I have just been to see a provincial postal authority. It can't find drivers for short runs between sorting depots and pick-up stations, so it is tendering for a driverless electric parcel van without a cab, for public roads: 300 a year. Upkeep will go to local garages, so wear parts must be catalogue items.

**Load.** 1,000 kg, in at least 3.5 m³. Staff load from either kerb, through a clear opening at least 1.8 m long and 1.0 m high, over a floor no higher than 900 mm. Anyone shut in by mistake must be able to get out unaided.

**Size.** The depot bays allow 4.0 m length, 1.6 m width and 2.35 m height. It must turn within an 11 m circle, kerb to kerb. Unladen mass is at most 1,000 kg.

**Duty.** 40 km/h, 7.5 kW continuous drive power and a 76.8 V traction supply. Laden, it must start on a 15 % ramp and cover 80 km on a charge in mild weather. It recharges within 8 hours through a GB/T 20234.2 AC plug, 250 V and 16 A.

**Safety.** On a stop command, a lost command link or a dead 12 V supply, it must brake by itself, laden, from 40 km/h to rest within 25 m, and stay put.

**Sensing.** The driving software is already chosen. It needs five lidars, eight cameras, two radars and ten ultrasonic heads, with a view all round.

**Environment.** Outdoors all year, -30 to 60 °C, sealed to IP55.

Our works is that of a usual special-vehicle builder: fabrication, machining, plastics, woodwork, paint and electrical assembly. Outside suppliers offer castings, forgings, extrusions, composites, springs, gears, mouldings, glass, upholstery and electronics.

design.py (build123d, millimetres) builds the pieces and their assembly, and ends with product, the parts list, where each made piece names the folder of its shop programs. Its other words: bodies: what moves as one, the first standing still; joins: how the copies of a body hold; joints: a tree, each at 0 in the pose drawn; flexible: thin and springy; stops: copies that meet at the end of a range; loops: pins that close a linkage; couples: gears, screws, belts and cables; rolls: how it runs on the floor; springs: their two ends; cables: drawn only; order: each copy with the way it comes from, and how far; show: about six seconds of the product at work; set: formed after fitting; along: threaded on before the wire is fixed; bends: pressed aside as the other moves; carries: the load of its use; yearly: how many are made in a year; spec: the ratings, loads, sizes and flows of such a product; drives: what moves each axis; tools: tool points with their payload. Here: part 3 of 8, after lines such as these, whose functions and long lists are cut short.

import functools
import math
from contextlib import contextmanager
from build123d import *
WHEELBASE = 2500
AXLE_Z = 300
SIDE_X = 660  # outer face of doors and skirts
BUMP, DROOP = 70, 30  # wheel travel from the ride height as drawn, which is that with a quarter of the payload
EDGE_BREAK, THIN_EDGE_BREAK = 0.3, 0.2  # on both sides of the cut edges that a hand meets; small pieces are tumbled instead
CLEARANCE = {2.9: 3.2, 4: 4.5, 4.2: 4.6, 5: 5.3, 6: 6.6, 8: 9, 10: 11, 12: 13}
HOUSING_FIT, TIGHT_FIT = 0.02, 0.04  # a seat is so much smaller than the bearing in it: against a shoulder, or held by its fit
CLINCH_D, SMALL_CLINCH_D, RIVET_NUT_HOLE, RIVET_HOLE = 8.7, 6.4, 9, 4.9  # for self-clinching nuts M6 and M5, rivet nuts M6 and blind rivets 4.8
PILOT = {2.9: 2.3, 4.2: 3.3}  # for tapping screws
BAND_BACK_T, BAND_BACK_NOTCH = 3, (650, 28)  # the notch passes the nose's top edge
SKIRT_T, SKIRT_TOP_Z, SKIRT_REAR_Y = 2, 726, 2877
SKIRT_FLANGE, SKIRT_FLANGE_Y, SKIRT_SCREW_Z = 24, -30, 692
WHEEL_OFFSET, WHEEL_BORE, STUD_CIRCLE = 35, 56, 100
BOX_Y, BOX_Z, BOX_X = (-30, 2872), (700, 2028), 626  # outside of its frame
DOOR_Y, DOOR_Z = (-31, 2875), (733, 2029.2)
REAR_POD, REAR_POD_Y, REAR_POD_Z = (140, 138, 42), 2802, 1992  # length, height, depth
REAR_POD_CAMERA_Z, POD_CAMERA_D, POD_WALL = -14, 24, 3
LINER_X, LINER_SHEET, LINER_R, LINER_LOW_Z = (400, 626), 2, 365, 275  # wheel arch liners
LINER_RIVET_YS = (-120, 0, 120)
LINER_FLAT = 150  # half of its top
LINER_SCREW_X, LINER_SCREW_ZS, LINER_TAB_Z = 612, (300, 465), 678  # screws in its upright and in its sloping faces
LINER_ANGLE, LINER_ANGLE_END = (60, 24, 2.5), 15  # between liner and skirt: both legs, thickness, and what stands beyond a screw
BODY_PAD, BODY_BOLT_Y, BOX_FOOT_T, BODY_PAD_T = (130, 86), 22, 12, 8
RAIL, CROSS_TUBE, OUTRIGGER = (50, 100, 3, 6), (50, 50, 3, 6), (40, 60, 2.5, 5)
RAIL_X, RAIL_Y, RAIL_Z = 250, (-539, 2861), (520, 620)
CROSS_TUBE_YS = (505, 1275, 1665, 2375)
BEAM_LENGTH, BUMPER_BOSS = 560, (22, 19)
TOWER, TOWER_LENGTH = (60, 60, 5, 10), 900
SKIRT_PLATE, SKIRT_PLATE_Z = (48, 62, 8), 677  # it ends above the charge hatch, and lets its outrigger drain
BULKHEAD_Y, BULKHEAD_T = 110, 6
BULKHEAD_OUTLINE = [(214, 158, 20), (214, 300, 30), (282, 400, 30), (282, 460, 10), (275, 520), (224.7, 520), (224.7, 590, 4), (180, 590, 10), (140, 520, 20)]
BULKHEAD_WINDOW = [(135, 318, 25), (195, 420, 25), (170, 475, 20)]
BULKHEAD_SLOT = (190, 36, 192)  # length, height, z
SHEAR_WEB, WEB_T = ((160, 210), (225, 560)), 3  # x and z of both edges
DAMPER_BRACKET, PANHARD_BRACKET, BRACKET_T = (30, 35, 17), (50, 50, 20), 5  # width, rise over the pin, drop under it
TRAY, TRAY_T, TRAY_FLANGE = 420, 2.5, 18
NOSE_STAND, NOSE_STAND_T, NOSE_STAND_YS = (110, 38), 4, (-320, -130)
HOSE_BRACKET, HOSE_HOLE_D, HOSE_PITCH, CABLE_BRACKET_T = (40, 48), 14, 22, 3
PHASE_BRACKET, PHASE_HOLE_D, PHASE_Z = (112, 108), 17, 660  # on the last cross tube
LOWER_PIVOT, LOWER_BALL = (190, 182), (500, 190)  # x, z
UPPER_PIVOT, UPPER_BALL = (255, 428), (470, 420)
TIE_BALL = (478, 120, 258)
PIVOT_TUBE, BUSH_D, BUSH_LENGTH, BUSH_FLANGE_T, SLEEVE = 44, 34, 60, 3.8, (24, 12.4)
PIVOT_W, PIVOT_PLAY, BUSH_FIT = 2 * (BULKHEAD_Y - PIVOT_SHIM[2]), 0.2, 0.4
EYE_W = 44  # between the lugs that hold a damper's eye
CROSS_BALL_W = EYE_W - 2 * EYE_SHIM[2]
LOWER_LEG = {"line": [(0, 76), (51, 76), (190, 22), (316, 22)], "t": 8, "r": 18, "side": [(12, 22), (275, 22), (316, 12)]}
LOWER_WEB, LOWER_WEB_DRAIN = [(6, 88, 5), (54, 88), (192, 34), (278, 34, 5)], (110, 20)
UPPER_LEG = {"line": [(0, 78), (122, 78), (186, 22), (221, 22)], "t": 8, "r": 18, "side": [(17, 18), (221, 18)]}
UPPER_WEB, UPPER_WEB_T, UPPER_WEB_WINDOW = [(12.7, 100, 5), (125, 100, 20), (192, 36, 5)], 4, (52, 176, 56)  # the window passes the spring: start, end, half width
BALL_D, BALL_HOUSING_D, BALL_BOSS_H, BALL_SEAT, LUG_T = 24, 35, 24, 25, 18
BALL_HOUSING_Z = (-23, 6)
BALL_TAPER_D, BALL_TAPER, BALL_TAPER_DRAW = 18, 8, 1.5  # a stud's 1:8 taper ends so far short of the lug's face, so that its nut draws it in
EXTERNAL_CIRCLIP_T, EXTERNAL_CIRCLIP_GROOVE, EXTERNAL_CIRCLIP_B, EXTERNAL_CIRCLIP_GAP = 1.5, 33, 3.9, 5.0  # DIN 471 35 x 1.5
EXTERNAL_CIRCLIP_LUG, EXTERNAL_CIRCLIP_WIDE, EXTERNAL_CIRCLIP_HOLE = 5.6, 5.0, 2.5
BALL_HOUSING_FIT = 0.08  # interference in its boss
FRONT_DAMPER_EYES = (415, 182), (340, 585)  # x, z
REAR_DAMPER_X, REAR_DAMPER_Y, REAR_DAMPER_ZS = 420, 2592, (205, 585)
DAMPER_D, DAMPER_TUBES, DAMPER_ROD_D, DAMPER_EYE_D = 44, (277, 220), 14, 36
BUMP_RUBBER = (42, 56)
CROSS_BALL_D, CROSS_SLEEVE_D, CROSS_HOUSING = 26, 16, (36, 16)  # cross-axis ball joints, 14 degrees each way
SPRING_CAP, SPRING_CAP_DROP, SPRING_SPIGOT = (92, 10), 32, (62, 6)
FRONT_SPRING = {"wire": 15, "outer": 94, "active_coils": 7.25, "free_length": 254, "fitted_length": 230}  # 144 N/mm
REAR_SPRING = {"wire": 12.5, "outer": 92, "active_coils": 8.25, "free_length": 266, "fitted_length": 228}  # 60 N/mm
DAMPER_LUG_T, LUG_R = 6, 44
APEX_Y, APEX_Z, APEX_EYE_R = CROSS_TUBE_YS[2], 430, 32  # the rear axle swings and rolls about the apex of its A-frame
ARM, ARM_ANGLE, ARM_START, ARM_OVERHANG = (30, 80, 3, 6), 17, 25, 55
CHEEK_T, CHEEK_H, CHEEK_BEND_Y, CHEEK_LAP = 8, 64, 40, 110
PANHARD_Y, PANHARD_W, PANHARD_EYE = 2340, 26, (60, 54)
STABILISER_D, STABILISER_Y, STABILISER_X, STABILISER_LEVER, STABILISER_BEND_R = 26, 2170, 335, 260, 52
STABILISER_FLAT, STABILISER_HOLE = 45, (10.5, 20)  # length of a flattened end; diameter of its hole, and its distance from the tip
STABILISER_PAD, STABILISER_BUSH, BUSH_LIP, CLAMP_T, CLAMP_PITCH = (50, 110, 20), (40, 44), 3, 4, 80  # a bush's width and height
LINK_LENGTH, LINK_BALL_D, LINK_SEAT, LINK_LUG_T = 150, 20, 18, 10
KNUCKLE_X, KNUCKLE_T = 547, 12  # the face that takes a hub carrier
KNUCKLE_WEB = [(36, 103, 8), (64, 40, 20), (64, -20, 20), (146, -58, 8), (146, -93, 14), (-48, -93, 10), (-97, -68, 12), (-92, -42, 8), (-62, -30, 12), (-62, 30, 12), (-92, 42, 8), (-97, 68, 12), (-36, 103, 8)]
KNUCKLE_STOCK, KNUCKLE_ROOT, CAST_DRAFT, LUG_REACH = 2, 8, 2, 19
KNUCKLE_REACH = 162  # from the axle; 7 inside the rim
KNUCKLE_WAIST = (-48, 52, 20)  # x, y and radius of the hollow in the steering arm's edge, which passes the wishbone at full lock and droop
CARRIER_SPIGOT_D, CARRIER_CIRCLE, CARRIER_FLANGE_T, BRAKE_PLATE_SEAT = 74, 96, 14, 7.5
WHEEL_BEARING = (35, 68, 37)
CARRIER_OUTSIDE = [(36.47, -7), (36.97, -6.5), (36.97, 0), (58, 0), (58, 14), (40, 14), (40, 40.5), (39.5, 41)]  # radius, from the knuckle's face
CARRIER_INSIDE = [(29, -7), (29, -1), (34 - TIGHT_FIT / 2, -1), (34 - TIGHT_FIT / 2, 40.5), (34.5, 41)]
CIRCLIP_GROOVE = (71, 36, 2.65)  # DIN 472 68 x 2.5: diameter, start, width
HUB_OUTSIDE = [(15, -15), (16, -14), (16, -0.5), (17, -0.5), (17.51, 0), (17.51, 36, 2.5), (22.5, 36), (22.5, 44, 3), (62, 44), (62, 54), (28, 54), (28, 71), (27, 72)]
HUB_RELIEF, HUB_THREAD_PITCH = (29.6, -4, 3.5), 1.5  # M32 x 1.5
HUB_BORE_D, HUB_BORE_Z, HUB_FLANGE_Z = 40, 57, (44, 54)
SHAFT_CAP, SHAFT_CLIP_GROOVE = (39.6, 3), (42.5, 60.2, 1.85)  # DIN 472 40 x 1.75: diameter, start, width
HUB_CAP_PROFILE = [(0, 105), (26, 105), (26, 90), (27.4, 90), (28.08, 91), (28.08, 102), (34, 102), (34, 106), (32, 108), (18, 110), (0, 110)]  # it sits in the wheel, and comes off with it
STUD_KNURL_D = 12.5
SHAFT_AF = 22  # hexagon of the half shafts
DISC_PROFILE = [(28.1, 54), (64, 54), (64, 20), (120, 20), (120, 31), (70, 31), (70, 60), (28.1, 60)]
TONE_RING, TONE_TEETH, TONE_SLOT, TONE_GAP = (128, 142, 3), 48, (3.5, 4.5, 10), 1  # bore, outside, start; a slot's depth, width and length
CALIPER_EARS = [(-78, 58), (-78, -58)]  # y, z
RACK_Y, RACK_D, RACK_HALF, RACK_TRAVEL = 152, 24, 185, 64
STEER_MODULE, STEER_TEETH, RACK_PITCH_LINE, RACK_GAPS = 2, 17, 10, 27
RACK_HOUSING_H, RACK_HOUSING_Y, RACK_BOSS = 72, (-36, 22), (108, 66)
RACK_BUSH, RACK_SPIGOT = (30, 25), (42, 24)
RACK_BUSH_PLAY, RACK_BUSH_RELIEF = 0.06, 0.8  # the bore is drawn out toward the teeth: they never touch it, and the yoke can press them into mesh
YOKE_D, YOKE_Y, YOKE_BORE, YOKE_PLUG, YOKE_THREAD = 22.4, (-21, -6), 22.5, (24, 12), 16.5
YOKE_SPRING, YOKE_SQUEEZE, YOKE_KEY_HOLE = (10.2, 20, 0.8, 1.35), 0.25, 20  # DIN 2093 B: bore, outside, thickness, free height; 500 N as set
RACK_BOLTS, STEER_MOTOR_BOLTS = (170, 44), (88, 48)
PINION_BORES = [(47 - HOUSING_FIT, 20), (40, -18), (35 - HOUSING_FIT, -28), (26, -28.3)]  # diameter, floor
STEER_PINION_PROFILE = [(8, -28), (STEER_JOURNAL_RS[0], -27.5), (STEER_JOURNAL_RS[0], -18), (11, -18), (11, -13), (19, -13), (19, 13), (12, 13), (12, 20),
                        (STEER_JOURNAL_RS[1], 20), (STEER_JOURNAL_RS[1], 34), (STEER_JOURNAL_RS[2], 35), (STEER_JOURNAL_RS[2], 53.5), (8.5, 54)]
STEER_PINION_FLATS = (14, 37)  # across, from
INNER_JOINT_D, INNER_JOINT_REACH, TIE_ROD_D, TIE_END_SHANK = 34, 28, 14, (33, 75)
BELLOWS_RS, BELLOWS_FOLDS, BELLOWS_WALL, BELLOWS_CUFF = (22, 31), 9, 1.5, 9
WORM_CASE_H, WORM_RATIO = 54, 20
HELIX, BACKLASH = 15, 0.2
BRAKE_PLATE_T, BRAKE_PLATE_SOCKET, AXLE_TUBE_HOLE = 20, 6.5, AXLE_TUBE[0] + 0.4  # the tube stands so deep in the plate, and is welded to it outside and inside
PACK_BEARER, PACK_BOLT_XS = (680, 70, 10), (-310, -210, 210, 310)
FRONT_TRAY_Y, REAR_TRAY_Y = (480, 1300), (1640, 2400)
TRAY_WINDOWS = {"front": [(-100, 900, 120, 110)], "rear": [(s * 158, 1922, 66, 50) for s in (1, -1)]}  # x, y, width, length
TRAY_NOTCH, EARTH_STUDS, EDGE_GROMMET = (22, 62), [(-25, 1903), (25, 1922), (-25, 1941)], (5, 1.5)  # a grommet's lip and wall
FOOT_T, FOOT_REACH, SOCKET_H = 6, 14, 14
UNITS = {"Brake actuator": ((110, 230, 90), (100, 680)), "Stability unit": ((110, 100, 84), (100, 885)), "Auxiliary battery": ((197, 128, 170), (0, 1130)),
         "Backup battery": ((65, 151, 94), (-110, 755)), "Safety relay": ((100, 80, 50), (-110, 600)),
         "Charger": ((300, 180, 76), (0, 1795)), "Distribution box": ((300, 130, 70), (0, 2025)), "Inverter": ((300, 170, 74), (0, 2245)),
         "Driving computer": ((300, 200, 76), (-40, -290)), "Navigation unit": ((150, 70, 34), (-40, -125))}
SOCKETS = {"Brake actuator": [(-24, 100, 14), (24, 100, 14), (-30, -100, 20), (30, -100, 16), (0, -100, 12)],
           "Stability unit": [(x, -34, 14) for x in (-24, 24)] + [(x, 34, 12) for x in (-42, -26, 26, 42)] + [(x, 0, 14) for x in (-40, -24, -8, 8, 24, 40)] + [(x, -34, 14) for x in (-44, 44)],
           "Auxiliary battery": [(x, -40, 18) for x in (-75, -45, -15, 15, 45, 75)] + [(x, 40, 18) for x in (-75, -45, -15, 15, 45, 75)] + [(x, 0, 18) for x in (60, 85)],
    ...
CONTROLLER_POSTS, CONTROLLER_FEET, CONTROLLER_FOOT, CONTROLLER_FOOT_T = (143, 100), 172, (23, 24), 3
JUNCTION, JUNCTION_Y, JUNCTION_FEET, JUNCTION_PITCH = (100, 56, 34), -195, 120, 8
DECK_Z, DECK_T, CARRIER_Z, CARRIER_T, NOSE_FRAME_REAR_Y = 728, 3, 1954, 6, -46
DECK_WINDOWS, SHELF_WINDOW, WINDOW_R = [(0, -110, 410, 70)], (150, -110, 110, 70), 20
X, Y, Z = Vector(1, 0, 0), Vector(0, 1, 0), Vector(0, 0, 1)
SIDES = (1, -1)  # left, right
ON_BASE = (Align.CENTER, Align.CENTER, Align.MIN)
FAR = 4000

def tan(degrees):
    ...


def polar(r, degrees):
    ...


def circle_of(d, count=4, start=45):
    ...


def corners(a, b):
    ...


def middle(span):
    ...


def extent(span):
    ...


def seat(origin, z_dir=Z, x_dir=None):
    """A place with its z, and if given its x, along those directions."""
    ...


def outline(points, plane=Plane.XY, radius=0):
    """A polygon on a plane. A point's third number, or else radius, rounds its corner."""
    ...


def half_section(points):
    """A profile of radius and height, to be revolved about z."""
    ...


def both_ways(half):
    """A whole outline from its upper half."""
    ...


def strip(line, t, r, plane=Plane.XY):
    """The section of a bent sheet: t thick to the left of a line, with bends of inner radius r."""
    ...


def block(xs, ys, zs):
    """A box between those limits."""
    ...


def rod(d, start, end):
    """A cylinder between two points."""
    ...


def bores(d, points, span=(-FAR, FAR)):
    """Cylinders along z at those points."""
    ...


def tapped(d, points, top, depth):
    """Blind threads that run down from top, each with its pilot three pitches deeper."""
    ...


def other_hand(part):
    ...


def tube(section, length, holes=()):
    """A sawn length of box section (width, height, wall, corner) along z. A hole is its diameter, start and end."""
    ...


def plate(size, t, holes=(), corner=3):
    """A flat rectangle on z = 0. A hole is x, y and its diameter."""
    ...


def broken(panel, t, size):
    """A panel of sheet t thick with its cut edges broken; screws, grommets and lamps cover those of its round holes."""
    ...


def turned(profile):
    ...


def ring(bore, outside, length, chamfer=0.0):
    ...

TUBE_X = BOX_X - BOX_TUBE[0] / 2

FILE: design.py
POD_BACK = (REAR_POD[0], REAR_POD_Z + REAR_POD[1] / 2 - DOOR_Z[1] - 1)


def make_pod_back():  # closes the pod above the roof
    return plate(POD_BACK, BAND_BACK_T, corner=1)


def make_pod_camera():  # from its lens
    r = POD_CAMERA_D / 2
    return turned([(0, -30), (4, -30), (4, -24), (r, -24), (r, 0), (r - 3, 0), (r - 5, 1.5), (0, 2.5)])


def liner_seat(way, z):
    """The place on a liner's outside at that height, ahead of the axle or behind it: y and z, and the outward direction."""
    y = min(LINER_R, LINER_FLAT + BOX_Z[0] - z)
    return Vector(0, way * y, z), Vector(0, way, y < LINER_R).normalized()


def make_wheel_liner(edge_break=EDGE_BREAK):  # under the sill, along z
    r, low, flat = LINER_R, LINER_LOW_Z - BOX_Z[0], LINER_FLAT
    line = [(r, low), (r, flat - r), (flat, 0), (-flat, 0), (-r, flat - r), (-r, low)]
    with BuildPart() as liner:
        extrude(strip(line, LINER_SHEET, 3), amount=extent(LINER_X) / 2, both=True)
        for y in LINER_RIVET_YS:
            add(rod(RIVET_HOLE, (y, -5, TUBE_X - middle(LINER_X)), (y, 5, TUBE_X - middle(LINER_X))), mode=Mode.SUBTRACT)
        for point, out in (liner_seat(way, z) for way in SIDES for z in (*LINER_SCREW_ZS, LINER_TAB_Z)):
            with Locations(seat((point.Y, point.Z - BOX_Z[0], LINER_SCREW_X - middle(LINER_X)), (out.Y, out.Z, 0))):
                Cylinder(CLEARANCE[4.2] / 2, 10, mode=Mode.SUBTRACT)
    return broken(liner.part, LINER_SHEET, edge_break)


def liner_angle(screws):
    """From the liner's outside, with x toward the skirt, on which its short leg is bonded."""
    (long, short, t), reach = LINER_ANGLE, SIDE_X - SKIRT_T - LINER_SCREW_X
    with BuildPart() as angle:
        extrude(strip([(reach, t - short), (reach, t), (reach - long, t)], t, t, Plane.XZ), amount=max(screws) + LINER_ANGLE_END, both=True)
        add(bores(PILOT[4.2], [(0, y) for y in screws]), mode=Mode.SUBTRACT)
    return angle.part


def make_liner_bracket():
    return liner_angle([z - middle(LINER_SCREW_ZS) for z in LINER_SCREW_ZS])


def make_liner_tab():
    return liner_angle([0])


# ================================================================ frame
OUTRIGGER_Z = RAIL_Z[1] + OUTRIGGER[1] / 2
OUTRIGGER_HALF = SIDE_X - SKIRT_T - SKIRT_PLATE[2]
RACK_Z = TIE_BALL[2]


def make_frame_rail():
    return tube(RAIL, extent(RAIL_Y))


def make_cross_tube():
    return tube(CROSS_TUBE, 2 * RAIL_X - RAIL[0])


def make_bumper_beam():
    return tube(CROSS_TUBE, BEAM_LENGTH)


def make_outrigger():
    return tube(OUTRIGGER, 2 * OUTRIGGER_HALF)


def make_damper_tower():
    return tube(TOWER, TOWER_LENGTH)


def make_bumper_boss():
    return ring(6, *BUMPER_BOSS)


def make_skirt_plate():
    return plate(SKIRT_PLATE[:2], SKIRT_PLATE[2], [(0, SKIRT_SCREW_Z - SKIRT_PLATE_Z, 6)])


def make_body_pad():
    return plate(BODY_PAD, BODY_PAD_T, [(0, BODY_BOLT_Y, CLEARANCE[12])], corner=5)


def make_pack_bearer(edge_break=EDGE_BREAK):
    return broken(plate(PACK_BEARER[:2], PACK_BEARER[2], [(x, 0, 10) for x in PACK_BOLT_XS], corner=8), PACK_BEARER[2], edge_break)


def make_bulkhead(edge_break=EDGE_BREAK):  # carries the wishbones and the steering gear
    def whole(half):
        return half + [(-p[0], *p[1:]) for p in half[::-1]]
    with BuildPart() as bulkhead:
        with BuildSketch():
            add(outline(whole(BULKHEAD_OUTLINE)))
            add(outline(whole(BULKHEAD_WINDOW)), mode=Mode.SUBTRACT)
            with Locations((0, BULKHEAD_SLOT[2])):
                SlotOverall(*BULKHEAD_SLOT[:2], mode=Mode.SUBTRACT)
            with Locations(*[(s * x, z) for s in SIDES for x, z in (LOWER_PIVOT, UPPER_PIVOT)]):
                Circle(SLEEVE[1] / 2, mode=Mode.SUBTRACT)
            with Locations(*[(x, RACK_Z + z) for x, z in corners(*RACK_BOLTS)]):
                Circle(CLEARANCE[8] / 2, mode=Mode.SUBTRACT)
            with Locations((0, RACK_Z)):  # for the key that sets the rack's yoke
                Circle(YOKE_KEY_HOLE / 2, mode=Mode.SUBTRACT)
        extrude(amount=BULKHEAD_T)
    return broken(bulkhead.part, BULKHEAD_T, edge_break)


def make_shear_web(edge_break=EDGE_BREAK):  # boxes the bulkheads
    return broken(plate((2 * BULKHEAD_Y, math.dist(*SHEAR_WEB)), WEB_T, corner=0), WEB_T, edge_break)


def make_apex_hanger():  # about the ball; it grips its cross tube on three sides
    half, under, r = CROSS_TUBE[0] / 2 + 0.3, RAIL_Z[0] - APEX_Z, APEX_EYE_R
    with BuildPart() as hanger:
        with BuildSketch():
            Circle(r)
            add(outline([(r, 0), (r, under + 40), (half, under + 40), (half, under), (-half, under), (-half, under + 40), (-r, under + 40), (-r, 0)]))
            Circle((CROSS_HOUSING[0] - TIGHT_FIT) / 2, mode=Mode.SUBTRACT)
        extrude(amount=CROSS_HOUSING[1] / 2, both=True)
    return hanger.part


def pin_bracket(sizes, corner):
    """A U about its pin, which lies along y."""
    (width, rise, drop), t = sizes, BRACKET_T
    with BuildPart() as bracket:
        extrude(strip([(-EYE_W / 2, -drop), (-EYE_W / 2, rise - t), (EYE_W / 2, rise - t), (EYE_W / 2, -drop)], t, t, Plane.YZ), amount=width / 2, both=True)
        extrude(outline([(-width / 2, -drop, corner), (width / 2, -drop, corner), (width / 2, rise), (-width / 2, rise)], Plane.XZ), amount=50, both=True, mode=Mode.INTERSECT)
        Cylinder(SLEEVE[1] / 2, 100, rotation=(90, 0, 0), mode=Mode.SUBTRACT)
    return bracket.part


def make_damper_bracket():
    return pin_bracket(DAMPER_BRACKET, corner=12)


def make_panhard_bracket():
    return pin_bracket(PANHARD_BRACKET, corner=0)


def make_stabiliser_pad():
    return plate(STABILISER_PAD[:2], STABILISER_PAD[2], [(0, s * CLAMP_PITCH / 2, 10) for s in SIDES], corner=0)

def make_nose_stand():  # from its top
    (length, width), t, low = NOSE_STAND, NOSE_STAND_T, RAIL_Z[1] - DECK_Z
    with BuildPart() as stand:
        extrude(strip([(length / 2, low), (length / 2, 0), (-length / 2, 0), (-length / 2, low)], t, t, Plane.YZ), amount=width / 2, both=True)
        Cylinder(CLEARANCE[8] / 2, 20, mode=Mode.SUBTRACT)
    return stand.part


HOSE_HOLES = [(3, s * HOSE_PITCH / 2) for s in SIDES]
PHASE_XS = [x for x, _, _ in SOCKETS["Inverter"][2:6]]
PHASE_BRACKET_AT = seat((sum(PHASE_XS) / 4, CROSS_TUBE_YS[3], RAIL_Z[0] + CROSS_TUBE[1] + PHASE_BRACKET[1] / 2), -Y)
PHASE_HOLES = [(x - PHASE_BRACKET_AT.position.X, PHASE_Z - PHASE_BRACKET_AT.position.Z, d) for x, d in zip(PHASE_XS, [PHASE_HOLE_D] * 3 + [HOSE_HOLE_D])]


def make_hose_bracket():  # its grommets grip a hose and a lead where their loop begins
    return plate(HOSE_BRACKET, CABLE_BRACKET_T, [(x, y, HOSE_HOLE_D) for x, y in HOSE_HOLES])


def make_phase_bracket():  # the same for the motor's leads
    return plate(PHASE_BRACKET, CABLE_BRACKET_T, PHASE_HOLES)


def unit_feet(name):
    """Where a unit's four screws stand, from its own middle."""
    (w, length, _), _ = UNITS[name]
    return corners(w + FOOT_REACH + 6, length - 30)


def unit_screws(names):
    return [(UNITS[name][1][0] + x, UNITS[name][1][1] + y) for name in names for x, y in unit_feet(name)]


def controller_screws(xy):
    return [(xy[0] + s * CONTROLLER_FEET / 2, xy[1]) for s in SIDES]


def junction_screws(x):
    return [(x + s * JUNCTION_FEET / 2, JUNCTION_Y) for s in SIDES]


FRONT_UNITS, REAR_UNITS, SHELF_UNITS = list(UNITS)[:5], list(UNITS)[5:8], list(UNITS)[8:]


def tray(span, screws, windows, notch=None):
    """An equipment tray, from its top face, with both sides folded down. The notch is in its front edge."""
    with BuildPart() as piece:
        line = [(TRAY / 2, -TRAY_FLANGE), (TRAY / 2, 0), (-TRAY / 2, 0), (-TRAY / 2, -TRAY_FLANGE)]
        extrude(strip(line, TRAY_T, TRAY_T, Plane.XZ), amount=extent(span) / 2, both=True)
        with BuildSketch():
            with Locations(*[(x, y - middle(span)) for x, y in screws]):
                Circle(CLINCH_D / 2)
            for x, y, w, length in windows:
                with Locations((x, y - middle(span))):
                    RectangleRounded(w, length, WINDOW_R)
            if notch:
                with Locations((0, -extent(span) / 2)):
                    RectangleRounded(notch[0], 2 * notch[1], 3)
        extrude(amount=-TRAY_T, mode=Mode.SUBTRACT)
    return piece.part


def make_front_tray():
    return tray(FRONT_TRAY_Y, unit_screws(FRONT_UNITS), TRAY_WINDOWS["front"])


def make_rear_tray():
    return tray(REAR_TRAY_Y, unit_screws(REAR_UNITS), TRAY_WINDOWS["rear"], TRAY_NOTCH)


# ================================================================ suspension
def swung(point, pivot, degrees):
    dx, dz = point[0] - pivot[0], point[1] - pivot[1]
    x, z = polar(math.hypot(dx, dz), math.degrees(math.atan2(dz, dx)) + degrees)
    return (pivot[0] + x, pivot[1] + z)


LOWER_ARM_SWING = [round(math.degrees(math.asin(v / (LOWER_BALL[0] - LOWER_PIVOT[0]))), 1) for v in (-DROOP, BUMP)]
REAR_AXLE_SWING = [round(math.degrees(math.asin(v / (WHEELBASE - APEX_Y))), 1) for v in (-DROOP, BUMP)]
REAR_DAMPER_EYES = [(REAR_DAMPER_Y, z) for z in REAR_DAMPER_ZS]


def damper_sizes(eyes, pivot, swing):
    """Length between the eyes as drawn, and the stroke from there: in (negative) and out."""
    length = math.dist(*eyes)
    return length, [math.dist(swung(eyes[0], pivot, a), eyes[1]) - length for a in swing[::-1]]


FRONT_DAMPER = damper_sizes(FRONT_DAMPER_EYES, LOWER_PIVOT, LOWER_ARM_SWING)
REAR_DAMPER = damper_sizes(REAR_DAMPER_EYES, (APEX_Y, APEX_Z), REAR_AXLE_SWING)
REAR_AXLE_ROLL = math.floor(10 * math.degrees(REAR_DAMPER[1][1] / REAR_DAMPER_X)) / 10
PIVOT_TUBE_LENGTH = PIVOT_W - 2 * BUSH_FLANGE_T - 2 * PIVOT_PLAY


def make_wishbone_tube():
    return ring(BUSH_D, PIVOT_TUBE, PIVOT_TUBE_LENGTH)


def make_wishbone_sleeve():
    return ring(SLEEVE[1], SLEEVE[0], PIVOT_W)


def make_pivot_bush():
    bore, r = SLEEVE[0] / 2 + 0.05, (BUSH_D + BUSH_FIT) / 2
    return turned([(bore, -BUSH_LENGTH), (r - 1, -BUSH_LENGTH), (r, 1 - BUSH_LENGTH), (r, 0), (PIVOT_TUBE / 2, 0), (PIVOT_TUBE / 2, BUSH_FLANGE_T), (bore, BUSH_FLANGE_T)])


def wishbone_leg(leg, hole_x=None):
    """From the pivot outward; the front leg is the rear one turned over."""
    with BuildPart() as piece:
        extrude(strip(leg["line"], leg["t"], leg["r"]), amount=30, both=True)
        with BuildSketch(Plane.XZ):
            add(outline(both_ways(leg["side"])))
            Circle(PIVOT_TUBE / 2 + 0.08, mode=Mode.SUBTRACT)
            if hole_x:
                with Locations((hole_x, 0)):
                    Circle(SLEEVE[1] / 2, mode=Mode.SUBTRACT)
        extrude(amount=-100, mode=Mode.INTERSECT)
    return piece.part


def make_lower_wishbone_leg(edge_break=EDGE_BREAK):
    return broken(wishbone_leg(LOWER_LEG, FRONT_DAMPER_EYES[0][0] - LOWER_PIVOT[0]), LOWER_LEG["t"], edge_break)


def make_lower_wishbone_web():  # ties both legs against braking
    with BuildPart() as web:
        extrude(outline(both_ways(LOWER_WEB)), amount=WEB_T)
        add(bores(LOWER_WEB_DRAIN[1], [(LOWER_WEB_DRAIN[0], 0)]), mode=Mode.SUBTRACT)
    return web.part


def make_upper_wishbone_leg():
    return wishbone_leg(UPPER_LEG)


def make_upper_wishbone_web():  # rings the spring, and ties both legs against braking
    start, end, half = UPPER_WEB_WINDOW
    with BuildPart() as web:
        with BuildSketch():
            add(outline(both_ways(UPPER_WEB)))
            with Locations((middle((start, end)), 0)):
                SlotOverall(end - start, 2 * half, mode=Mode.SUBTRACT)
        extrude(amount=UPPER_WEB_T)
    return web.part


def make_ball_joint_boss():
    r, big = BALL_HOUSING_D / 2, EYE_W / 2
    return turned([(r, 0.5), (r + 0.5, 0), (big, 0), (big, BALL_BOSS_H), (r, BALL_BOSS_H)])


def make_ball_joint_housing():  # about the ball, with the stud toward +z
    r, (low, high) = (BALL_HOUSING_D + BALL_HOUSING_FIT) / 2, BALL_HOUSING_Z
    with BuildPart() as housing:
        revolve(half_section([(0, low - 4), (r, low - 4), (r + 3, low - 2), (r + 3, low), (r, low), (r, high - 1), (r - 1, high), (0, high)]), Axis.Z)
        add(Pos(0, 0, low + BALL_BOSS_H) * ring(EXTERNAL_CIRCLIP_GROOVE, 4 * r, EXTERNAL_CIRCLIP_T + 0.1), mode=Mode.SUBTRACT)
        Sphere(BALL_D / 2 + 0.03, mode=Mode.SUBTRACT)
    return housing.part


def make_external_circlip_ring():
    inner = EXTERNAL_CIRCLIP_GROOVE / 2  # it sits on the groove's floor
    across = EXTERNAL_CIRCLIP_GAP / 2 + EXTERNAL_CIRCLIP_WIDE / 2  # from the middle to a plier hole
    with BuildPart() as ring:
        with BuildSketch() as flat:
            with Locations((0, 0.2 * EXTERNAL_CIRCLIP_B)):
                Circle(inner + 0.8 * EXTERNAL_CIRCLIP_B)  # off centre: the ring thins towards its lugs
            with Locations((-across, -0.6 * inner), (across, -0.6 * inner)):
                Rectangle(EXTERNAL_CIRCLIP_WIDE, inner + EXTERNAL_CIRCLIP_LUG, align=(Align.CENTER, Align.MAX))
            Circle(inner + EXTERNAL_CIRCLIP_LUG, mode=Mode.INTERSECT)
            Circle(inner, mode=Mode.SUBTRACT)
            Rectangle(EXTERNAL_CIRCLIP_GAP, inner + 2 * EXTERNAL_CIRCLIP_LUG, align=(Align.CENTER, Align.MAX), mode=Mode.SUBTRACT)
            fillet(flat.vertices(), 0.15 * EXTERNAL_CIRCLIP_B)
            down = math.sqrt((inner + EXTERNAL_CIRCLIP_LUG - EXTERNAL_CIRCLIP_HOLE) ** 2 - across**2)
            with Locations((-across, -down), (across, -down)):
                Circle(EXTERNAL_CIRCLIP_HOLE / 2, mode=Mode.SUBTRACT)  # for the pliers
        extrude(amount=EXTERNAL_CIRCLIP_T)
    return ring.part


def taper_r(depth):
    return (BALL_TAPER_D - depth / BALL_TAPER) / 2


def make_ball_stud():
    end, tip = LUG_T - BALL_TAPER_DRAW, BALL_SEAT + LUG_T + 17
    with BuildPart() as stud:
        Sphere(BALL_D / 2)
        revolve(half_section([(0, 0), (7, 0), (7, BALL_D / 2), (taper_r(-2), BALL_SEAT - 2), (taper_r(end), BALL_SEAT + end), (6, BALL_SEAT + end), (6, tip - 1), (5, tip), (0, tip)]), Axis.Z)
    return stud.part


def make_ball_stud_nut():  # ISO 7044 M12
    with BuildPart() as nut:
        add(hex_nut(12, 18, 12, 2))
        revolve(half_section([(6, 0), (13, 0), (13, 1.8), (8.9, 3.6), (6, 3.6)]), Axis.Z)
    return nut.part


def make_cross_axis_ball():  # along y
    with BuildPart() as ball:
        Sphere(CROSS_BALL_D / 2, rotation=(90, 0, 0))
        Cylinder(CROSS_SLEEVE_D / 2, CROSS_BALL_W, rotation=(90, 0, 0))
        Cylinder(6.05, EYE_W, rotation=(90, 0, 0), mode=Mode.SUBTRACT)
    return ball.part


def make_cross_axis_housing():  # along y
    with BuildPart() as housing:
        Cylinder(CROSS_HOUSING[0] / 2, CROSS_HOUSING[1], rotation=(90, 0, 0))
        Sphere(CROSS_BALL_D / 2 + 0.03, rotation=(90, 0, 0), mode=Mode.SUBTRACT)
    return housing.part


def with_eye(shank, ball):
    """A damper's end with its eye on the origin: a rubber bush with its sleeve, or the seat of a ball."""
    with BuildPart() as end:
        add(shank)
        with Locations(Location((0, 0, 0), (90, 0, 0))):
            Cylinder(DAMPER_EYE_D / 2, CROSS_HOUSING[1] if ball else EYE_W - 10)
            if ball:
                Sphere(CROSS_BALL_D / 2 + 0.03, mode=Mode.SUBTRACT)
            else:
                Cylinder(11, EYE_W - 0.5)
                Cylinder(6.05, EYE_W, mode=Mode.SUBTRACT)
    return end.part


def spring_foot(sizes, spring):
    return sizes[0] - SPRING_CAP_DROP - SPRING_CAP[1] - spring["fitted_length"]


def rod_shoulder(sizes):
    return sizes[0] - SPRING_CAP_DROP - SPRING_CAP[1] - SPRING_SPIGOT[1]


PISTON, ROD_END = (70, 50), 18  # under the tube's top, and under the upper eye


def damper_body(sizes, spring, top, ball):
    """From the lower eye upward; the piston's room ends where the wheel's travel does."""
    (inward, outward), foot, r, spigot = sizes[1], spring_foot(sizes, spring), DAMPER_D / 2, SPRING_SPIGOT[0] / 2
    bore, high, low = DAMPER_ROD_D / 2 + 0.05, top - PISTON[1] + outward, top - PISTON[0] + inward
    return with_eye(turned([(0, 14), (7, 14), (13, 28), (13, 54), (r, 66), (r, foot - 8), (SPRING_CAP[0] / 2, foot - 4), (SPRING_CAP[0] / 2, foot), (spigot, foot), (spigot, foot + 6), (r, foot + 6),
                            (r, top, 3), (bore, top), (bore, high), (18, high), (18, low), (0, low)]), ball)


def damper_rod(sizes, top):
    end, r, shoulder, (low, high) = sizes[0] - ROD_END, DAMPER_ROD_D / 2, rod_shoulder(sizes), (top - v for v in PISTON)
    return turned([(0, low), (17.95, low), (17.95, high), (r, high), (r, shoulder), (6, shoulder), (6, end - 1), (5, end), (0, end)])


def rod_eye(ball):
    """It screws onto the rod and clamps the spring's cap."""
    return with_eye(turned([(6, -SPRING_CAP_DROP), (13, -SPRING_CAP_DROP), (13, -22), (7.5, -14), (0, -14), (0, 1 - ROD_END), (6, 1 - ROD_END)]), ball) - rod(12, (0, 0, -SPRING_CAP_DROP), (0, 0, 1 - ROD_END))


def make_front_damper_eye():
    return rod_eye(ball=False)


def make_rear_damper_eye():
    return rod_eye(ball=True)


def make_bump_rubber():  # from its top
    r, length, bore = BUMP_RUBBER[0] / 2, BUMP_RUBBER[1], DAMPER_ROD_D / 2 - 0.25
    return turned([(bore, 0), (r, 0), (r, -16), (r - 4, -21), (r - 1, -26), (r - 1, -34), (r - 6, -39), (r - 3, -44), (r - 7, -length), (bore + 1, -length), (bore + 1, -16), (bore, -16)])


def make_front_damper_body():
    return damper_body(FRONT_DAMPER, FRONT_SPRING, DAMPER_TUBES[0], ball=False)


def make_front_damper_rod():
    return damper_rod(FRONT_DAMPER, DAMPER_TUBES[0])


def make_rear_damper_body():
    return damper_body(REAR_DAMPER, REAR_SPRING, DAMPER_TUBES[1], ball=True)


def make_rear_damper_rod():
    return damper_rod(REAR_DAMPER, DAMPER_TUBES[1])


def make_front_spring():
    return ring(FRONT_SPRING["outer"] - 2 * FRONT_SPRING["wire"], FRONT_SPRING["outer"], FRONT_SPRING["fitted_length"])


def make_rear_spring():
    return ring(REAR_SPRING["outer"] - 2 * REAR_SPRING["wire"], REAR_SPRING["outer"], REAR_SPRING["fitted_length"])


SPRING_CAP_BORE = 12.2
SPRING_CAP_PROFILE = [(SPRING_SPIGOT[0] / 2 - 1, -SPRING_SPIGOT[1]), (SPRING_SPIGOT[0] / 2, 1 - SPRING_SPIGOT[1]), (SPRING_SPIGOT[0] / 2, 0), (SPRING_CAP[0] / 2, 0), (SPRING_CAP[0] / 2, 6), (20, SPRING_CAP[1])]


def make_spring_cap():
    return turned([(SPRING_CAP_BORE / 2, -SPRING_SPIGOT[1]), *SPRING_CAP_PROFILE, (SPRING_CAP_BORE / 2, SPRING_CAP[1])])


# The A-frame lies flat in a plane through its apex and the axle: x runs across, y toward the axle.
A_FRAME_AT, A_FRAME_REACH = Pos(0, APEX_Y, APEX_Z) * Rot(math.degrees(math.atan2(AXLE_Z - APEX_Z, WHEELBASE - APEX_Y)), 0, 0), math.hypot(WHEELBASE - APEX_Y, AXLE_Z - APEX_Z)
ARM_WAY = Vector(*polar(1, 90 - ARM_ANGLE))
ARM_ROOT = Vector(EYE_W / 2, CHEEK_BEND_Y) + ARM_WAY * ARM_START + ARM_WAY.cross(Z) * (CHEEK_T + ARM[0] / 2)
ARM_AXLE = (A_FRAME_REACH - ARM_ROOT.Y) / ARM_WAY.Y  # from the arm's root
ARM_HOLE_WAY = Vector(ARM_WAY.Y, 0, -ARM_WAY.X)
PANHARD_REACH = PANHARD_Y - APEX_Y
PANHARD_AXLE_AT = A_FRAME_AT * Pos(ARM_ROOT.X + (PANHARD_REACH - ARM_ROOT.Y) * tan(ARM_ANGLE), PANHARD_REACH, ARM[1] / 2 + PANHARD_BRACKET[1]) * Rot(0, 180, 0)
PANHARD_FRAME_AT = Pos(-RAIL_X, PANHARD_AXLE_AT.position.Y, RAIL_Z[0] - PANHARD_BRACKET[1])
PANHARD_LENGTH = (PANHARD_AXLE_AT.position - PANHARD_FRAME_AT.position).length
STABILISER_Z = RAIL_Z[0] - STABILISER_PAD[2] - STABILISER_BUSH[1] / 2
FLAT_T, FLAT_W, FLAT_RUN = (share * STABILISER_D for share in (0.4, 1.96, 1.2))
LINK_X, LINK_Y = STABILISER_X + FLAT_T / 2 + LINK_SEAT, STABILISER_Y + STABILISER_LEVER


def make_axle_arm():
    axle = Z * ARM_AXLE
    return tube(ARM, ARM_AXLE + ARM_OVERHANG, [(AXLE_TUBE_HOLE, axle - ARM_HOLE_WAY * 40, axle + ARM_HOLE_WAY * 40)])


def make_arm_cheek():  # the left one; the right one is the same, turned over
    bend, half = Vector(EYE_W / 2, CHEEK_BEND_Y), CHEEK_H / 2
    with BuildPart() as cheek:
        extrude(strip([tuple(bend + ARM_WAY * (ARM_START + CHEEK_LAP))[:2], tuple(bend)[:2], (bend.X, -24)], CHEEK_T, 18), amount=half, both=True)
        extrude(outline(both_ways([(-24, half - 12, 10), (10, half), (FAR, half)]), Plane.YZ), amount=100, mode=Mode.INTERSECT)
        Cylinder(SLEEVE[1] / 2, 200, rotation=(0, 90, 0), mode=Mode.SUBTRACT)
    return cheek.part


def make_panhard_rod(edge_break=EDGE_BREAK):  # from the ball on the frame
    with BuildPart() as link:
        with BuildSketch():
            Rectangle(PANHARD_LENGTH, PANHARD_W, align=(Align.MIN, Align.CENTER))
            with Locations((0, 0), (PANHARD_LENGTH, 0)):
                RectangleRounded(*PANHARD_EYE, 18)
            fillet(vertices().filter_by(lambda v: abs(abs(v.Y) - PANHARD_W / 2) < 0.01), 8)
            with Locations((0, 0), (PANHARD_LENGTH, 0)):
                Circle((CROSS_HOUSING[0] - TIGHT_FIT) / 2, mode=Mode.SUBTRACT)
        extrude(amount=CROSS_HOUSING[1] / 2, both=True)
    return broken(link.part, CROSS_HOUSING[1], edge_break)


def make_stabiliser_bar():
    x, tip = STABILISER_X, STABILISER_LEVER + STABILISER_HOLE[1]
    flat, round_again = tip - STABILISER_FLAT, tip - STABILISER_FLAT - FLAT_RUN
    with BuildPart() as bar:
        with BuildLine() as path:
            FilletPolyline((-x, round_again), (-x, 0), (x, 0), (x, round_again), radius=STABILISER_BEND_R)
        sweep(Pos(-x, round_again) * Plane.XZ.location * disc(STABILISER_D), path.line)
        for s in SIDES:
            end = Pos(s * x, flat) * Plane.XZ.location * Face.make_rect(FLAT_T, FLAT_W)
            loft([Pos(s * x, round_again) * Plane.XZ.location * disc(STABILISER_D), end])
            extrude(end, amount=STABILISER_FLAT, dir=Y)
        add(rod(STABILISER_HOLE[0], (-FAR, STABILISER_LEVER, 0), (FAR, STABILISER_LEVER, 0)), mode=Mode.SUBTRACT)
    return bar.part


def bush_outline(grow):
    r = STABILISER_BUSH[1] / 2
    with BuildSketch(Plane.YZ) as sketch:
        Circle(r + grow)
        Rectangle(2 * (r + grow), r, align=(Align.CENTER, Align.MIN))
        with Locations((0, r)):
            Rectangle(4 * r, r, align=(Align.CENTER, Align.MIN), mode=Mode.SUBTRACT)
    return sketch.sketch


def make_bush_half(upper):
    with BuildPart() as bush:
        extrude(bush_outline(BUSH_LIP), amount=STABILISER_BUSH[0] / 2 + BUSH_LIP, both=True)
        extrude(bush_outline(2 * BUSH_LIP) - bush_outline(0), amount=STABILISER_BUSH[0] / 2, both=True, mode=Mode.SUBTRACT)
        Cylinder(STABILISER_D / 2 + 0.03, FAR, rotation=(0, 90, 0), mode=Mode.SUBTRACT)
        split(bisect_by=Plane.XY, keep=Keep.TOP if upper else Keep.BOTTOM)
    return bush.part


def make_stabiliser_clamp():
    (width, high), reach = STABILISER_BUSH, STABILISER_PAD[1] / 2
    with BuildPart() as clamp:
        extrude(bush_outline(CLAMP_T), amount=width / 2, both=True)
        add(block((-width / 2, width / 2), (-reach, reach), (high / 2 - CLAMP_T, high / 2)))
        extrude(bush_outline(0), amount=width, both=True, mode=Mode.SUBTRACT)
        add(bores(CLEARANCE[10], [(0, s * CLAMP_PITCH / 2) for s in SIDES]), mode=Mode.SUBTRACT)
    return clamp.part


def make_stabiliser_link():  # from its upper ball, with both studs toward +z and the rod toward +x
    with BuildPart() as link:
        add([Pos(x, 0) * turned([(0, -14), (14, -14, 5), (14, 4), (13, 5), (0, 5)]) for x in (0, LINK_LENGTH)] + [rod(10, (12, 0, -2), (LINK_LENGTH - 12, 0, -2))])
        with Locations((0, 0), (LINK_LENGTH, 0)):
            Sphere(LINK_BALL_D / 2 + 0.03, mode=Mode.SUBTRACT)
    return link.part


LINK_STUD_TIP = LINK_SEAT + 25


def make_link_stud():
    with BuildPart() as stud:
        Sphere(LINK_BALL_D / 2)
        revolve(half_section([(0, 0), (5.5, 0), (5.5, LINK_SEAT - 6), (9.5, LINK_SEAT - 2), (9.5, LINK_SEAT), (5, LINK_SEAT), (5, LINK_STUD_TIP - 1), (4, LINK_STUD_TIP), (0, LINK_STUD_TIP)]), Axis.Z)
    return stud.part


def axle_lug(eye, r, d, t):
    """A plate about the axle, with an eye at that y and z."""
    eye = (eye[0] - WHEELBASE, eye[1] - AXLE_Z)
    with BuildPart() as lug:
        extrude(two_circles(LUG_R, r, eye), amount=t, dir=Z)
        add(bores(AXLE_TUBE_HOLE, [(0, 0)]) + bores(d, [eye]), mode=Mode.SUBTRACT)
    return lug.part


def make_damper_lug():
    return axle_lug(REAR_DAMPER_EYES[0], 20, SLEEVE[1], DAMPER_LUG_T)


def make_link_lug():
    return axle_lug((LINK_Y, STABILISER_Z - LINK_LENGTH), 17, STABILISER_HOLE[0], LINK_LUG_T)


def two_circles(big, small, centre, plane=Plane.XY):
    """A circle on the origin and one on centre, with their common tangents."""
    heading = math.degrees(math.atan2(centre[1], centre[0]))
    spread = math.degrees(math.acos((big - small) / math.hypot(*centre)))
    a, b = (Vector(*polar(1, heading + k * spread)) for k in SIDES)
    ahead, far = Vector(*polar(1, heading)), Vector(*centre)
    with BuildSketch(plane) as sketch:
        with BuildLine():
            ThreePointArc(a * big, -ahead * big, b * big)
            Line(b * big, far + b * small)
            ThreePointArc(far + b * small, far + ahead * small, far + a * small)
            Line(far + a * small, a * big)
        make_face()
    return sketch.sketch


# ================================================================ knuckles, hubs and brakes
def from_knuckle(x, y, z):
    return (x - KNUCKLE_X, y, z - AXLE_Z)


UPPER_LUG = from_knuckle(UPPER_BALL[0], 0, UPPER_BALL[1] - BALL_SEAT - LUG_T / 2)
LOWER_LUG = from_knuckle(LOWER_BALL[0], 0, LOWER_BALL[1] + BALL_SEAT + LUG_T / 2)
TIE_LUG = from_knuckle(TIE_BALL[0], TIE_BALL[1], TIE_BALL[2] - BALL_SEAT - LUG_T / 2)
KNUCKLE_LUGS = [(UPPER_LUG[2], [(0, 30), (UPPER_LUG[0] - LUG_REACH, 18, 15), (UPPER_LUG[0] - LUG_REACH, -18, 15), (0, -30)]),
                (LOWER_LUG[2], [(0, 142), (TIE_LUG[0] - 21, TIE_LUG[1] + 17, 15), (TIE_LUG[0] - LUG_REACH, TIE_LUG[1] - 17, 15), KNUCKLE_WAIST,
                                (LOWER_LUG[0] - 23, 16, 15), (LOWER_LUG[0] - LUG_REACH, -19, 15), (0, -32)])]
BALL_SEATS = [(UPPER_LUG, 1), (LOWER_LUG, -1), (TIE_LUG, 1)]  # and the side of the lug that the ball is on
KNUCKLE_HOLES = [(CLEARANCE[10], circle_of(CARRIER_CIRCLE)), (CLEARANCE[10], CALIPER_EARS)]


def knuckle_casting():
    """The left knuckle as it leaves the sand, from the face that takes the hub carrier."""
    with BuildPart() as casting:
        extrude(outline(KNUCKLE_WEB, Plane.YZ.offset(KNUCKLE_STOCK)), amount=-KNUCKLE_T - KNUCKLE_STOCK, taper=CAST_DRAFT)
        for z, shape in KNUCKLE_LUGS:
            root, tip = LUG_T / 2 + 4, LUG_T / 2 + 1.5
            wedge = extrude(outline([(0, z - root), (0, z + root), (-110, z + tip), (-110, z - tip)], Plane.XZ), amount=200, both=True, mode=Mode.PRIVATE)
            add(extrude(outline(shape), amount=200, both=True, mode=Mode.PRIVATE) & wedge)
        extrude(Plane.YZ.offset(-KNUCKLE_T) * disc(CARRIER_SPIGOT_D - 5), amount=KNUCKLE_T + KNUCKLE_STOCK, taper=CAST_DRAFT, mode=Mode.SUBTRACT)
        extrude(Plane.YZ.offset(2 * KNUCKLE_STOCK) * disc(2 * KNUCKLE_REACH), amount=-120, taper=CAST_DRAFT, mode=Mode.INTERSECT)
    return casting.part


def disc(d):
    return Face(Wire.make_circle(d / 2))


@functools.cache
def make_left_knuckle():
    with BuildPart() as knuckle:
        add(knuckle_casting())
        add(block((0, 10), (-FAR, FAR), (-FAR, FAR)), mode=Mode.SUBTRACT)
        for z, _ in KNUCKLE_LUGS:
            for s in SIDES:
                add(block((-KNUCKLE_T - KNUCKLE_ROOT, -200), (-FAR, FAR), (z + s * LUG_T / 2, z + s * LUG_T)), mode=Mode.SUBTRACT)
        for d, points in [(CARRIER_SPIGOT_D, [(0, 0)]), *KNUCKLE_HOLES]:
            add([rod(d, (1, y, z), (-KNUCKLE_T - 1, y, z)) for y, z in points], mode=Mode.SUBTRACT)
        for (x, y, z), side in BALL_SEATS:
            add(Solid.make_cone(taper_r(-1), taper_r(LUG_T + 1), LUG_T + 2, Plane((x, y, z + side * (LUG_T / 2 + 1)), z_dir=-Z * side)), mode=Mode.SUBTRACT)
    return knuckle.part


def make_right_knuckle():
    return other_hand(make_left_knuckle())


def make_hub_carrier():
    d, start, width = CIRCLIP_GROOVE
    with BuildPart() as carrier:
        revolve(half_section(CARRIER_OUTSIDE + CARRIER_INSIDE[::-1]), Axis.Z)
        add(bores(d, [(0, 0)], (start, start + width)) + bores(10, circle_of(CARRIER_CIRCLE)), mode=Mode.SUBTRACT)
    return carrier.part


def make_hub():
    (relief_d, relief_z, relief_w), low, high = HUB_RELIEF, HUB_OUTSIDE[0][1], HUB_OUTSIDE[-1][1]
    groove_d, groove_z, groove_w = SHAFT_CLIP_GROOVE
    with BuildPart() as hub:
        revolve(half_section([(0, low), *HUB_OUTSIDE, (HUB_BORE_D / 2 + 0.5, high), (HUB_BORE_D / 2, high - 0.5), (HUB_BORE_D / 2, HUB_BORE_Z), (0, HUB_BORE_Z)]), Axis.Z)
        add(bores(groove_d, [(0, 0)], (groove_z, groove_z + groove_w)), mode=Mode.SUBTRACT)
        add(Pos(0, 0, relief_z) * ring(relief_d, 40, relief_w), mode=Mode.SUBTRACT)
        add(bores(STUD_KNURL_D, circle_of(STUD_CIRCLE)), mode=Mode.SUBTRACT)
        with BuildSketch():
            RegularPolygon(SHAFT_AF / 2 + 0.05, 6, major_radius=False)
        extrude(amount=100, both=True, mode=Mode.SUBTRACT)
    return hub.part


def make_hub_cap():
    return turned(HUB_CAP_PROFILE)


def make_shaft_cap():  # keeps a half shaft in its hub
    with BuildPart() as cap:
        Cylinder(SHAFT_CAP[0] / 2, SHAFT_CAP[1], align=ON_BASE)
    return cap.part


def bearing_ring(sizes, outer, rollers=True):
    """One ring of a rolling bearing."""
    bore, outside, width = sizes
    parting, ridge, play = bore / 2 + 0.16 * (outside - bore), 0.12 * (outside - bore), 0.05 * outer
    low, high, big = width / 4 - play, 3 * width / 4 + play, outside / 2
    groove = [(0, low), (ridge, low), (ridge, high), (0, high)] if rollers else []
    race = [(parting + play + rise, z) for rise, z in ((0, 0), *groove, (0, width))]
    return turned(race + ([(big - 0.3, width), (big, width - 0.3), (big, 0.3), (big - 0.3, 0)] if outer else [(bore / 2, width), (bore / 2, 0)]))


def make_wheel_bearing_outer_ring():
    return bearing_ring(WHEEL_BEARING, outer=True)


def make_wheel_bearing_inner_ring():  # its corner clears the hub's fillet
    with BuildPart() as inner:
        add(bearing_ring(WHEEL_BEARING, outer=False))
        fillet(inner.edges().group_by(Axis.Z)[-1].sort_by(SortBy.RADIUS)[0], 3)
    return inner.part


def bore_circlip(d, width, t):
    with BuildPart() as clip:
        add(ring(d - 2 * width, d, t))
        add(block((0, d), (-d / 9, d / 9), (0, d)), mode=Mode.SUBTRACT)
    return clip.part


def make_bearing_circlip():
    return bore_circlip(CIRCLIP_GROOVE[0], 5.5, 2.5)


def make_shaft_circlip():
    return bore_circlip(SHAFT_CLIP_GROOVE[0], 3.9, 1.75)


def make_hub_nut():
    with BuildPart() as nut:
        add(ring(32, 45, 11, chamfer=1))
        with PolarLocations(22.5, 4):
            Box(5, 6, 24, mode=Mode.SUBTRACT)
    return nut.part


def make_wheel_stud():  # from under its head
    r = STUD_KNURL_D / 2
    return turned([(0, -3.5), (8.5, -3.5), (8.5, 0), (r, 0), (r, 9), (6, 10), (6, 47), (5, 48), (0, 48)])


def make_wheel_nut():
    with BuildPart() as nut:
        with BuildSketch():
            RegularPolygon(9.5, 6, major_radius=False)
        extrude(amount=17)
        revolve(half_section([(0, 0), (11.5, 0), (11.5, 3), (9.3, 3), (9.3, 29, 8.5), (0, 29)]), Axis.Z)
        Cylinder(6, 21, align=ON_BASE, mode=Mode.SUBTRACT)
    return nut.part


def make_brake_disc():  # with the toothed ring that the wheel speed sensor reads
    bore, outside, start = TONE_RING
    with BuildPart() as rotor:
        revolve(half_section(DISC_PROFILE), Axis.Z)
        add(Pos(0, 0, start) * ring(bore, outside, DISC_PROFILE[2][1] - start))
        with Locations((0, 0, start)):
            with PolarLocations(outside / 2, TONE_TEETH):
                Box(2 * TONE_SLOT[0], *TONE_SLOT[1:], align=ON_BASE, mode=Mode.SUBTRACT)
        add(bores(CLEARANCE[12], circle_of(STUD_CIRCLE)), mode=Mode.SUBTRACT)
    return rotor.part


def caliper(parking):
    """A floating caliper, from the knuckle's face, on the -x side of the axle."""
    (_, inner), (rim, outer) = DISC_PROFILE[3], DISC_PROFILE[4]
    with BuildPart() as body:
        revolve(half_section([(84, 4), (141, 4, 5), (141, outer + 18, 8), (84, outer + 14, 4), (84, outer + 0.4), (rim + 3, outer + 0.4), (rim + 3, inner - 0.4), (84, inner - 0.4)]), Axis.Z)
        add(block((-200, -60), (-56, 56), (0, 60)), mode=Mode.INTERSECT)
        add(bores(26, CALIPER_EARS, (0, 16)) + bores(46, [(-106, 0)], (-30, 10)))
        if parking:
            add([block((-150, -84), (-24, 24), (-54, -30)), rod(32, (-140, 0, -40), (-140, 0, 2))])
        add(bores(10, CALIPER_EARS, (0, 16)), mode=Mode.SUBTRACT)
        add(rod(14, (-TONE_RING[1] / 2 - TONE_GAP, 0, 8), (-90, 0, 8)))  # wheel speed sensor
    return body.part


def make_front_caliper():
    return caliper(parking=False)


def make_rear_caliper():
    return caliper(parking=True)


# ================================================================ steering gear
STEER_PINION_Y = RACK_PITCH_LINE + STEER_MODULE * STEER_TEETH / 2
RACK_HOUSING_HALF = RACK_HALF - RACK_TRAVEL
INNER_BALL = (RACK_HALF + INNER_JOINT_REACH, RACK_Y, RACK_Z)
TIE_ROD_LENGTH = math.dist(INNER_BALL, TIE_BALL)
STEER_MOTOR_HOLES = [(x, STEER_PINION_Y + y) for x, y in corners(*STEER_MOTOR_BOLTS)]

def pitch_radius(module, teeth, helix=HELIX):
    return module * teeth / 2 / math.cos(math.radians(helix))


def gear_teeth(module, teeth, span, helix=0):
    """A toothed cylinder along z, with a tooth on +x at its lower end; a positive helix is right-handed."""
    pitch = pitch_radius(module, teeth, helix)
    pressure = math.atan(tan(20) / math.cos(math.radians(helix)))
    base, tip, root = pitch * math.cos(pressure), pitch + module, pitch - 1.25 * module

    def half_angle(r):
        at = math.acos(min(base / r, 1))
        return math.degrees(math.pi / 2 / teeth - BACKLASH / 4 / pitch + math.tan(pressure) - pressure - math.tan(at) + at)
    radii = [root + (tip - root) * k / 4 for k in range(5)]
    edges = []
    for k in range(teeth):
        rising, falling = ([Vector(*polar(r, 360 * k / teeth + s * half_angle(r)), span[0]) for r in radii[::-s]] for s in (-1, 1))
        following = Vector(*polar(root, 360 * (k + 1) / teeth - half_angle(root)), span[0])
        edges += [Edge.make_spline(rising), Edge.make_line(rising[-1], falling[0]), Edge.make_spline(falling), Edge.make_line(falling[-1], following)]
    if not helix:
        return Solid.extrude(Face(Wire(edges)), Z * extent(span))
    return Solid.extrude_linear_with_rotation(Face(Wire(edges)), (0, 0, span[0]), (0, 0, extent(span)), math.degrees(extent(span) * tan(helix) / pitch))


def solid_of(profile):
    """A shaft's half section, closed along its axis."""
    return half_section([(0, profile[0][1]), *profile, (0, profile[-1][1])])


def rack_housing_plan():
    half, (front, rear), (boss_w, boss_y) = RACK_HOUSING_HALF, RACK_HOUSING_Y, RACK_BOSS
    left = [(half, front), (half, rear), (boss_w / 2, rear, 11), (boss_w / 2, boss_y, 8)]
    return outline(left + [(-p[0], *p[1:]) for p in left[::-1]])


def make_rack_housing():
    half, (front, rear), top = RACK_HOUSING_HALF, RACK_HOUSING_Y, RACK_HOUSING_H / 2
    with BuildPart() as housing:
        extrude(rack_housing_plan(), amount=top, both=True)
        for s in SIDES:  # spigots for the bellows
            add(seat((s * (half - RACK_SPIGOT[1]), 0, 0), X * s) * ring(RACK_SPIGOT[0], 4 * top, RACK_SPIGOT[1]), mode=Mode.SUBTRACT)
        add(rod(RACK_D + 1, (-half, 0, 0), (half, 0, 0)), mode=Mode.SUBTRACT)
        add([rod(RACK_BUSH[0], (s * half, 0, 0), (s * (half - RACK_BUSH[1]), 0, 0)) for s in SIDES], mode=Mode.SUBTRACT)
        for d, floor in PINION_BORES:
            add(bores(d, [(0, STEER_PINION_Y)], (top, floor)), mode=Mode.SUBTRACT)
        add(tapped(8, STEER_MOTOR_HOLES, top, 18), mode=Mode.SUBTRACT)
        add([rod(YOKE_BORE, (0, front, 0), (0, YOKE_Y[1] + 1, 0)), rod(YOKE_PLUG[0], (0, front, 0), (0, front + YOKE_THREAD, 0))], mode=Mode.SUBTRACT)
        add([rod(CLEARANCE[8], (x, front, z), (x, rear, z)) for x, z in corners(*RACK_BOLTS)], mode=Mode.SUBTRACT)
    return housing.part


def make_rack_bush():  # with the rack's teeth toward +x
    with BuildPart() as bush:
        add(ring(RACK_D + RACK_BUSH_PLAY, RACK_BUSH[0] + TIGHT_FIT, RACK_BUSH[1], chamfer=0.5))
        add(bores(RACK_D + RACK_BUSH_PLAY, [(RACK_BUSH_RELIEF, 0)]), mode=Mode.SUBTRACT)
    return bush.part


YOKE_PROFILE = [(YOKE_D / 2 - 0.5, YOKE_Y[0]), (YOKE_D / 2, YOKE_Y[0] + 0.5), (YOKE_D / 2, YOKE_Y[1])]


def make_rack_yoke():  # from the rack's axis, which lies along x, with z toward the pinion
    with BuildPart() as yoke:
        revolve(solid_of(YOKE_PROFILE), Axis.Z)
        Cylinder((RACK_D + RACK_BUSH_PLAY) / 2, 2 * YOKE_D, rotation=(0, 90, 0), mode=Mode.SUBTRACT)
    return yoke.part


def make_yoke_spring():  # as it is before the plug squeezes it
    bore, outside, t, high = YOKE_SPRING
    return turned([(outside / 2, 0), (outside / 2, t), (bore / 2, high), (bore / 2, high - t)])


def make_yoke_plug():  # from its tip
    d, length = YOKE_PLUG
    with BuildPart() as plug:
        revolve(solid_of([(d / 2 - 1, 0), (d / 2, 1), (d / 2, length)]), Axis.Z)
        with BuildSketch(Plane.XY.offset(length)):
            RegularPolygon(6, 6, major_radius=False)
        extrude(amount=-6, mode=Mode.SUBTRACT)
    return plug.part


def make_rack_bellows():  # from the inner ball, with the rack along z; its cuffs grip the housing's spigot and the inner joint
    wall, cuff, neck = BELLOWS_WALL, RACK_SPIGOT[0] / 2 - 0.2, INNER_JOINT_D / 2 - 0.2
    start, end = RACK_HOUSING_HALF - RACK_SPIGOT[1] - INNER_BALL[0] + BELLOWS_CUFF, 3 - BELLOWS_CUFF
    folds = [(BELLOWS_RS[k % 2], start + 2 + (end - start - 4) * k / (2 * BELLOWS_FOLDS)) for k in range(2 * BELLOWS_FOLDS + 1)]
    inside = [(cuff, start - BELLOWS_CUFF), (cuff, start), *folds, (neck, end), (neck, end + BELLOWS_CUFF)]
    return turned(inside + [(r + wall, z) for r, z in inside[::-1]])


def make_steering_rack():  # along z, with its teeth toward +x
    m, r = STEER_MODULE, RACK_D / 2
    root, tip, half_gap = RACK_PITCH_LINE - 1.25 * m, r + 1, (math.pi * m + BACKLASH) / 4
    with BuildPart() as rack:
        revolve(solid_of([(r - 0.5, -RACK_HALF), (r, 0.5 - RACK_HALF), (r, RACK_HALF - 0.5), (r - 0.5, RACK_HALF)]), Axis.Z)
        with BuildSketch(Plane.XZ):
            with GridLocations(0, math.pi * m, 1, RACK_GAPS):
                add(outline(both_ways([(x, half_gap + (x - RACK_PITCH_LINE) * tan(20)) for x in (root, tip)])))
        extrude(amount=r, both=True, mode=Mode.SUBTRACT)
        ends = tapped(14, [(0, 0)], RACK_HALF, 20)
        add(ends + [hole.mirror(Plane.XY) for hole in ends], mode=Mode.SUBTRACT)
    return rack.part


def make_steering_pinion():
    across, start = STEER_PINION_FLATS
    span = (STEER_PINION_PROFILE[5][1], STEER_PINION_PROFILE[6][1])
    with BuildPart() as pinion:
        revolve(solid_of([(min(r, 13), z) for r, z in STEER_PINION_PROFILE]), Axis.Z)
        add(gear_teeth(STEER_MODULE, STEER_TEETH, span))
        add([block((-20, 20), (s * across / 2, s * 20), (start, 60)) for s in SIDES], mode=Mode.SUBTRACT)
    return pinion.part


def make_pinion_lower_bearing_outer_ring():
    return bearing_ring((17, 35, 10), outer=True, rollers=False)


def make_pinion_lower_bearing_inner_ring():
    return bearing_ring((17, 35, 10), outer=False, rollers=False)


def make_pinion_upper_bearing_outer_ring():
    return bearing_ring((20, 47, 14), outer=True, rollers=False)


def make_pinion_upper_bearing_inner_ring():
    return bearing_ring((20, 47, 14), outer=False, rollers=False)


def make_steering_motor():  # worm case, motor and angle sensor, from the housing's top
    w, h = RACK_BOSS[0], WORM_CASE_H
    with BuildPart() as motor:
        add(plate((w, 78), h, corner=8))
        add([rod(46, (-w / 2 - 8, 52, h / 2), (w / 2, 52, h / 2)) - block((-w, w), (0, 39), (0, h)), block((-w / 2, w / 2), (38, 52), (8, h - 8))])
        add([rod(84, (w / 2, 62, h / 2), (w / 2 + 135, 62, h / 2)), block((w / 2 + 85, w / 2 + 125), (42, 82), (h / 2, h / 2 + 54))])
        add(bores(52, [(0, 0)], (h, h + 18)) + bores(46.9, [(0, 0)], (-2, 0)))
        add(bores(CLEARANCE[8], corners(*STEER_MOTOR_BOLTS)) + bores(32.1, [(0, 0)], (-2, 12)) + bores(66, [(0, 0)], (12, 42)), mode=Mode.SUBTRACT)
    return motor.part
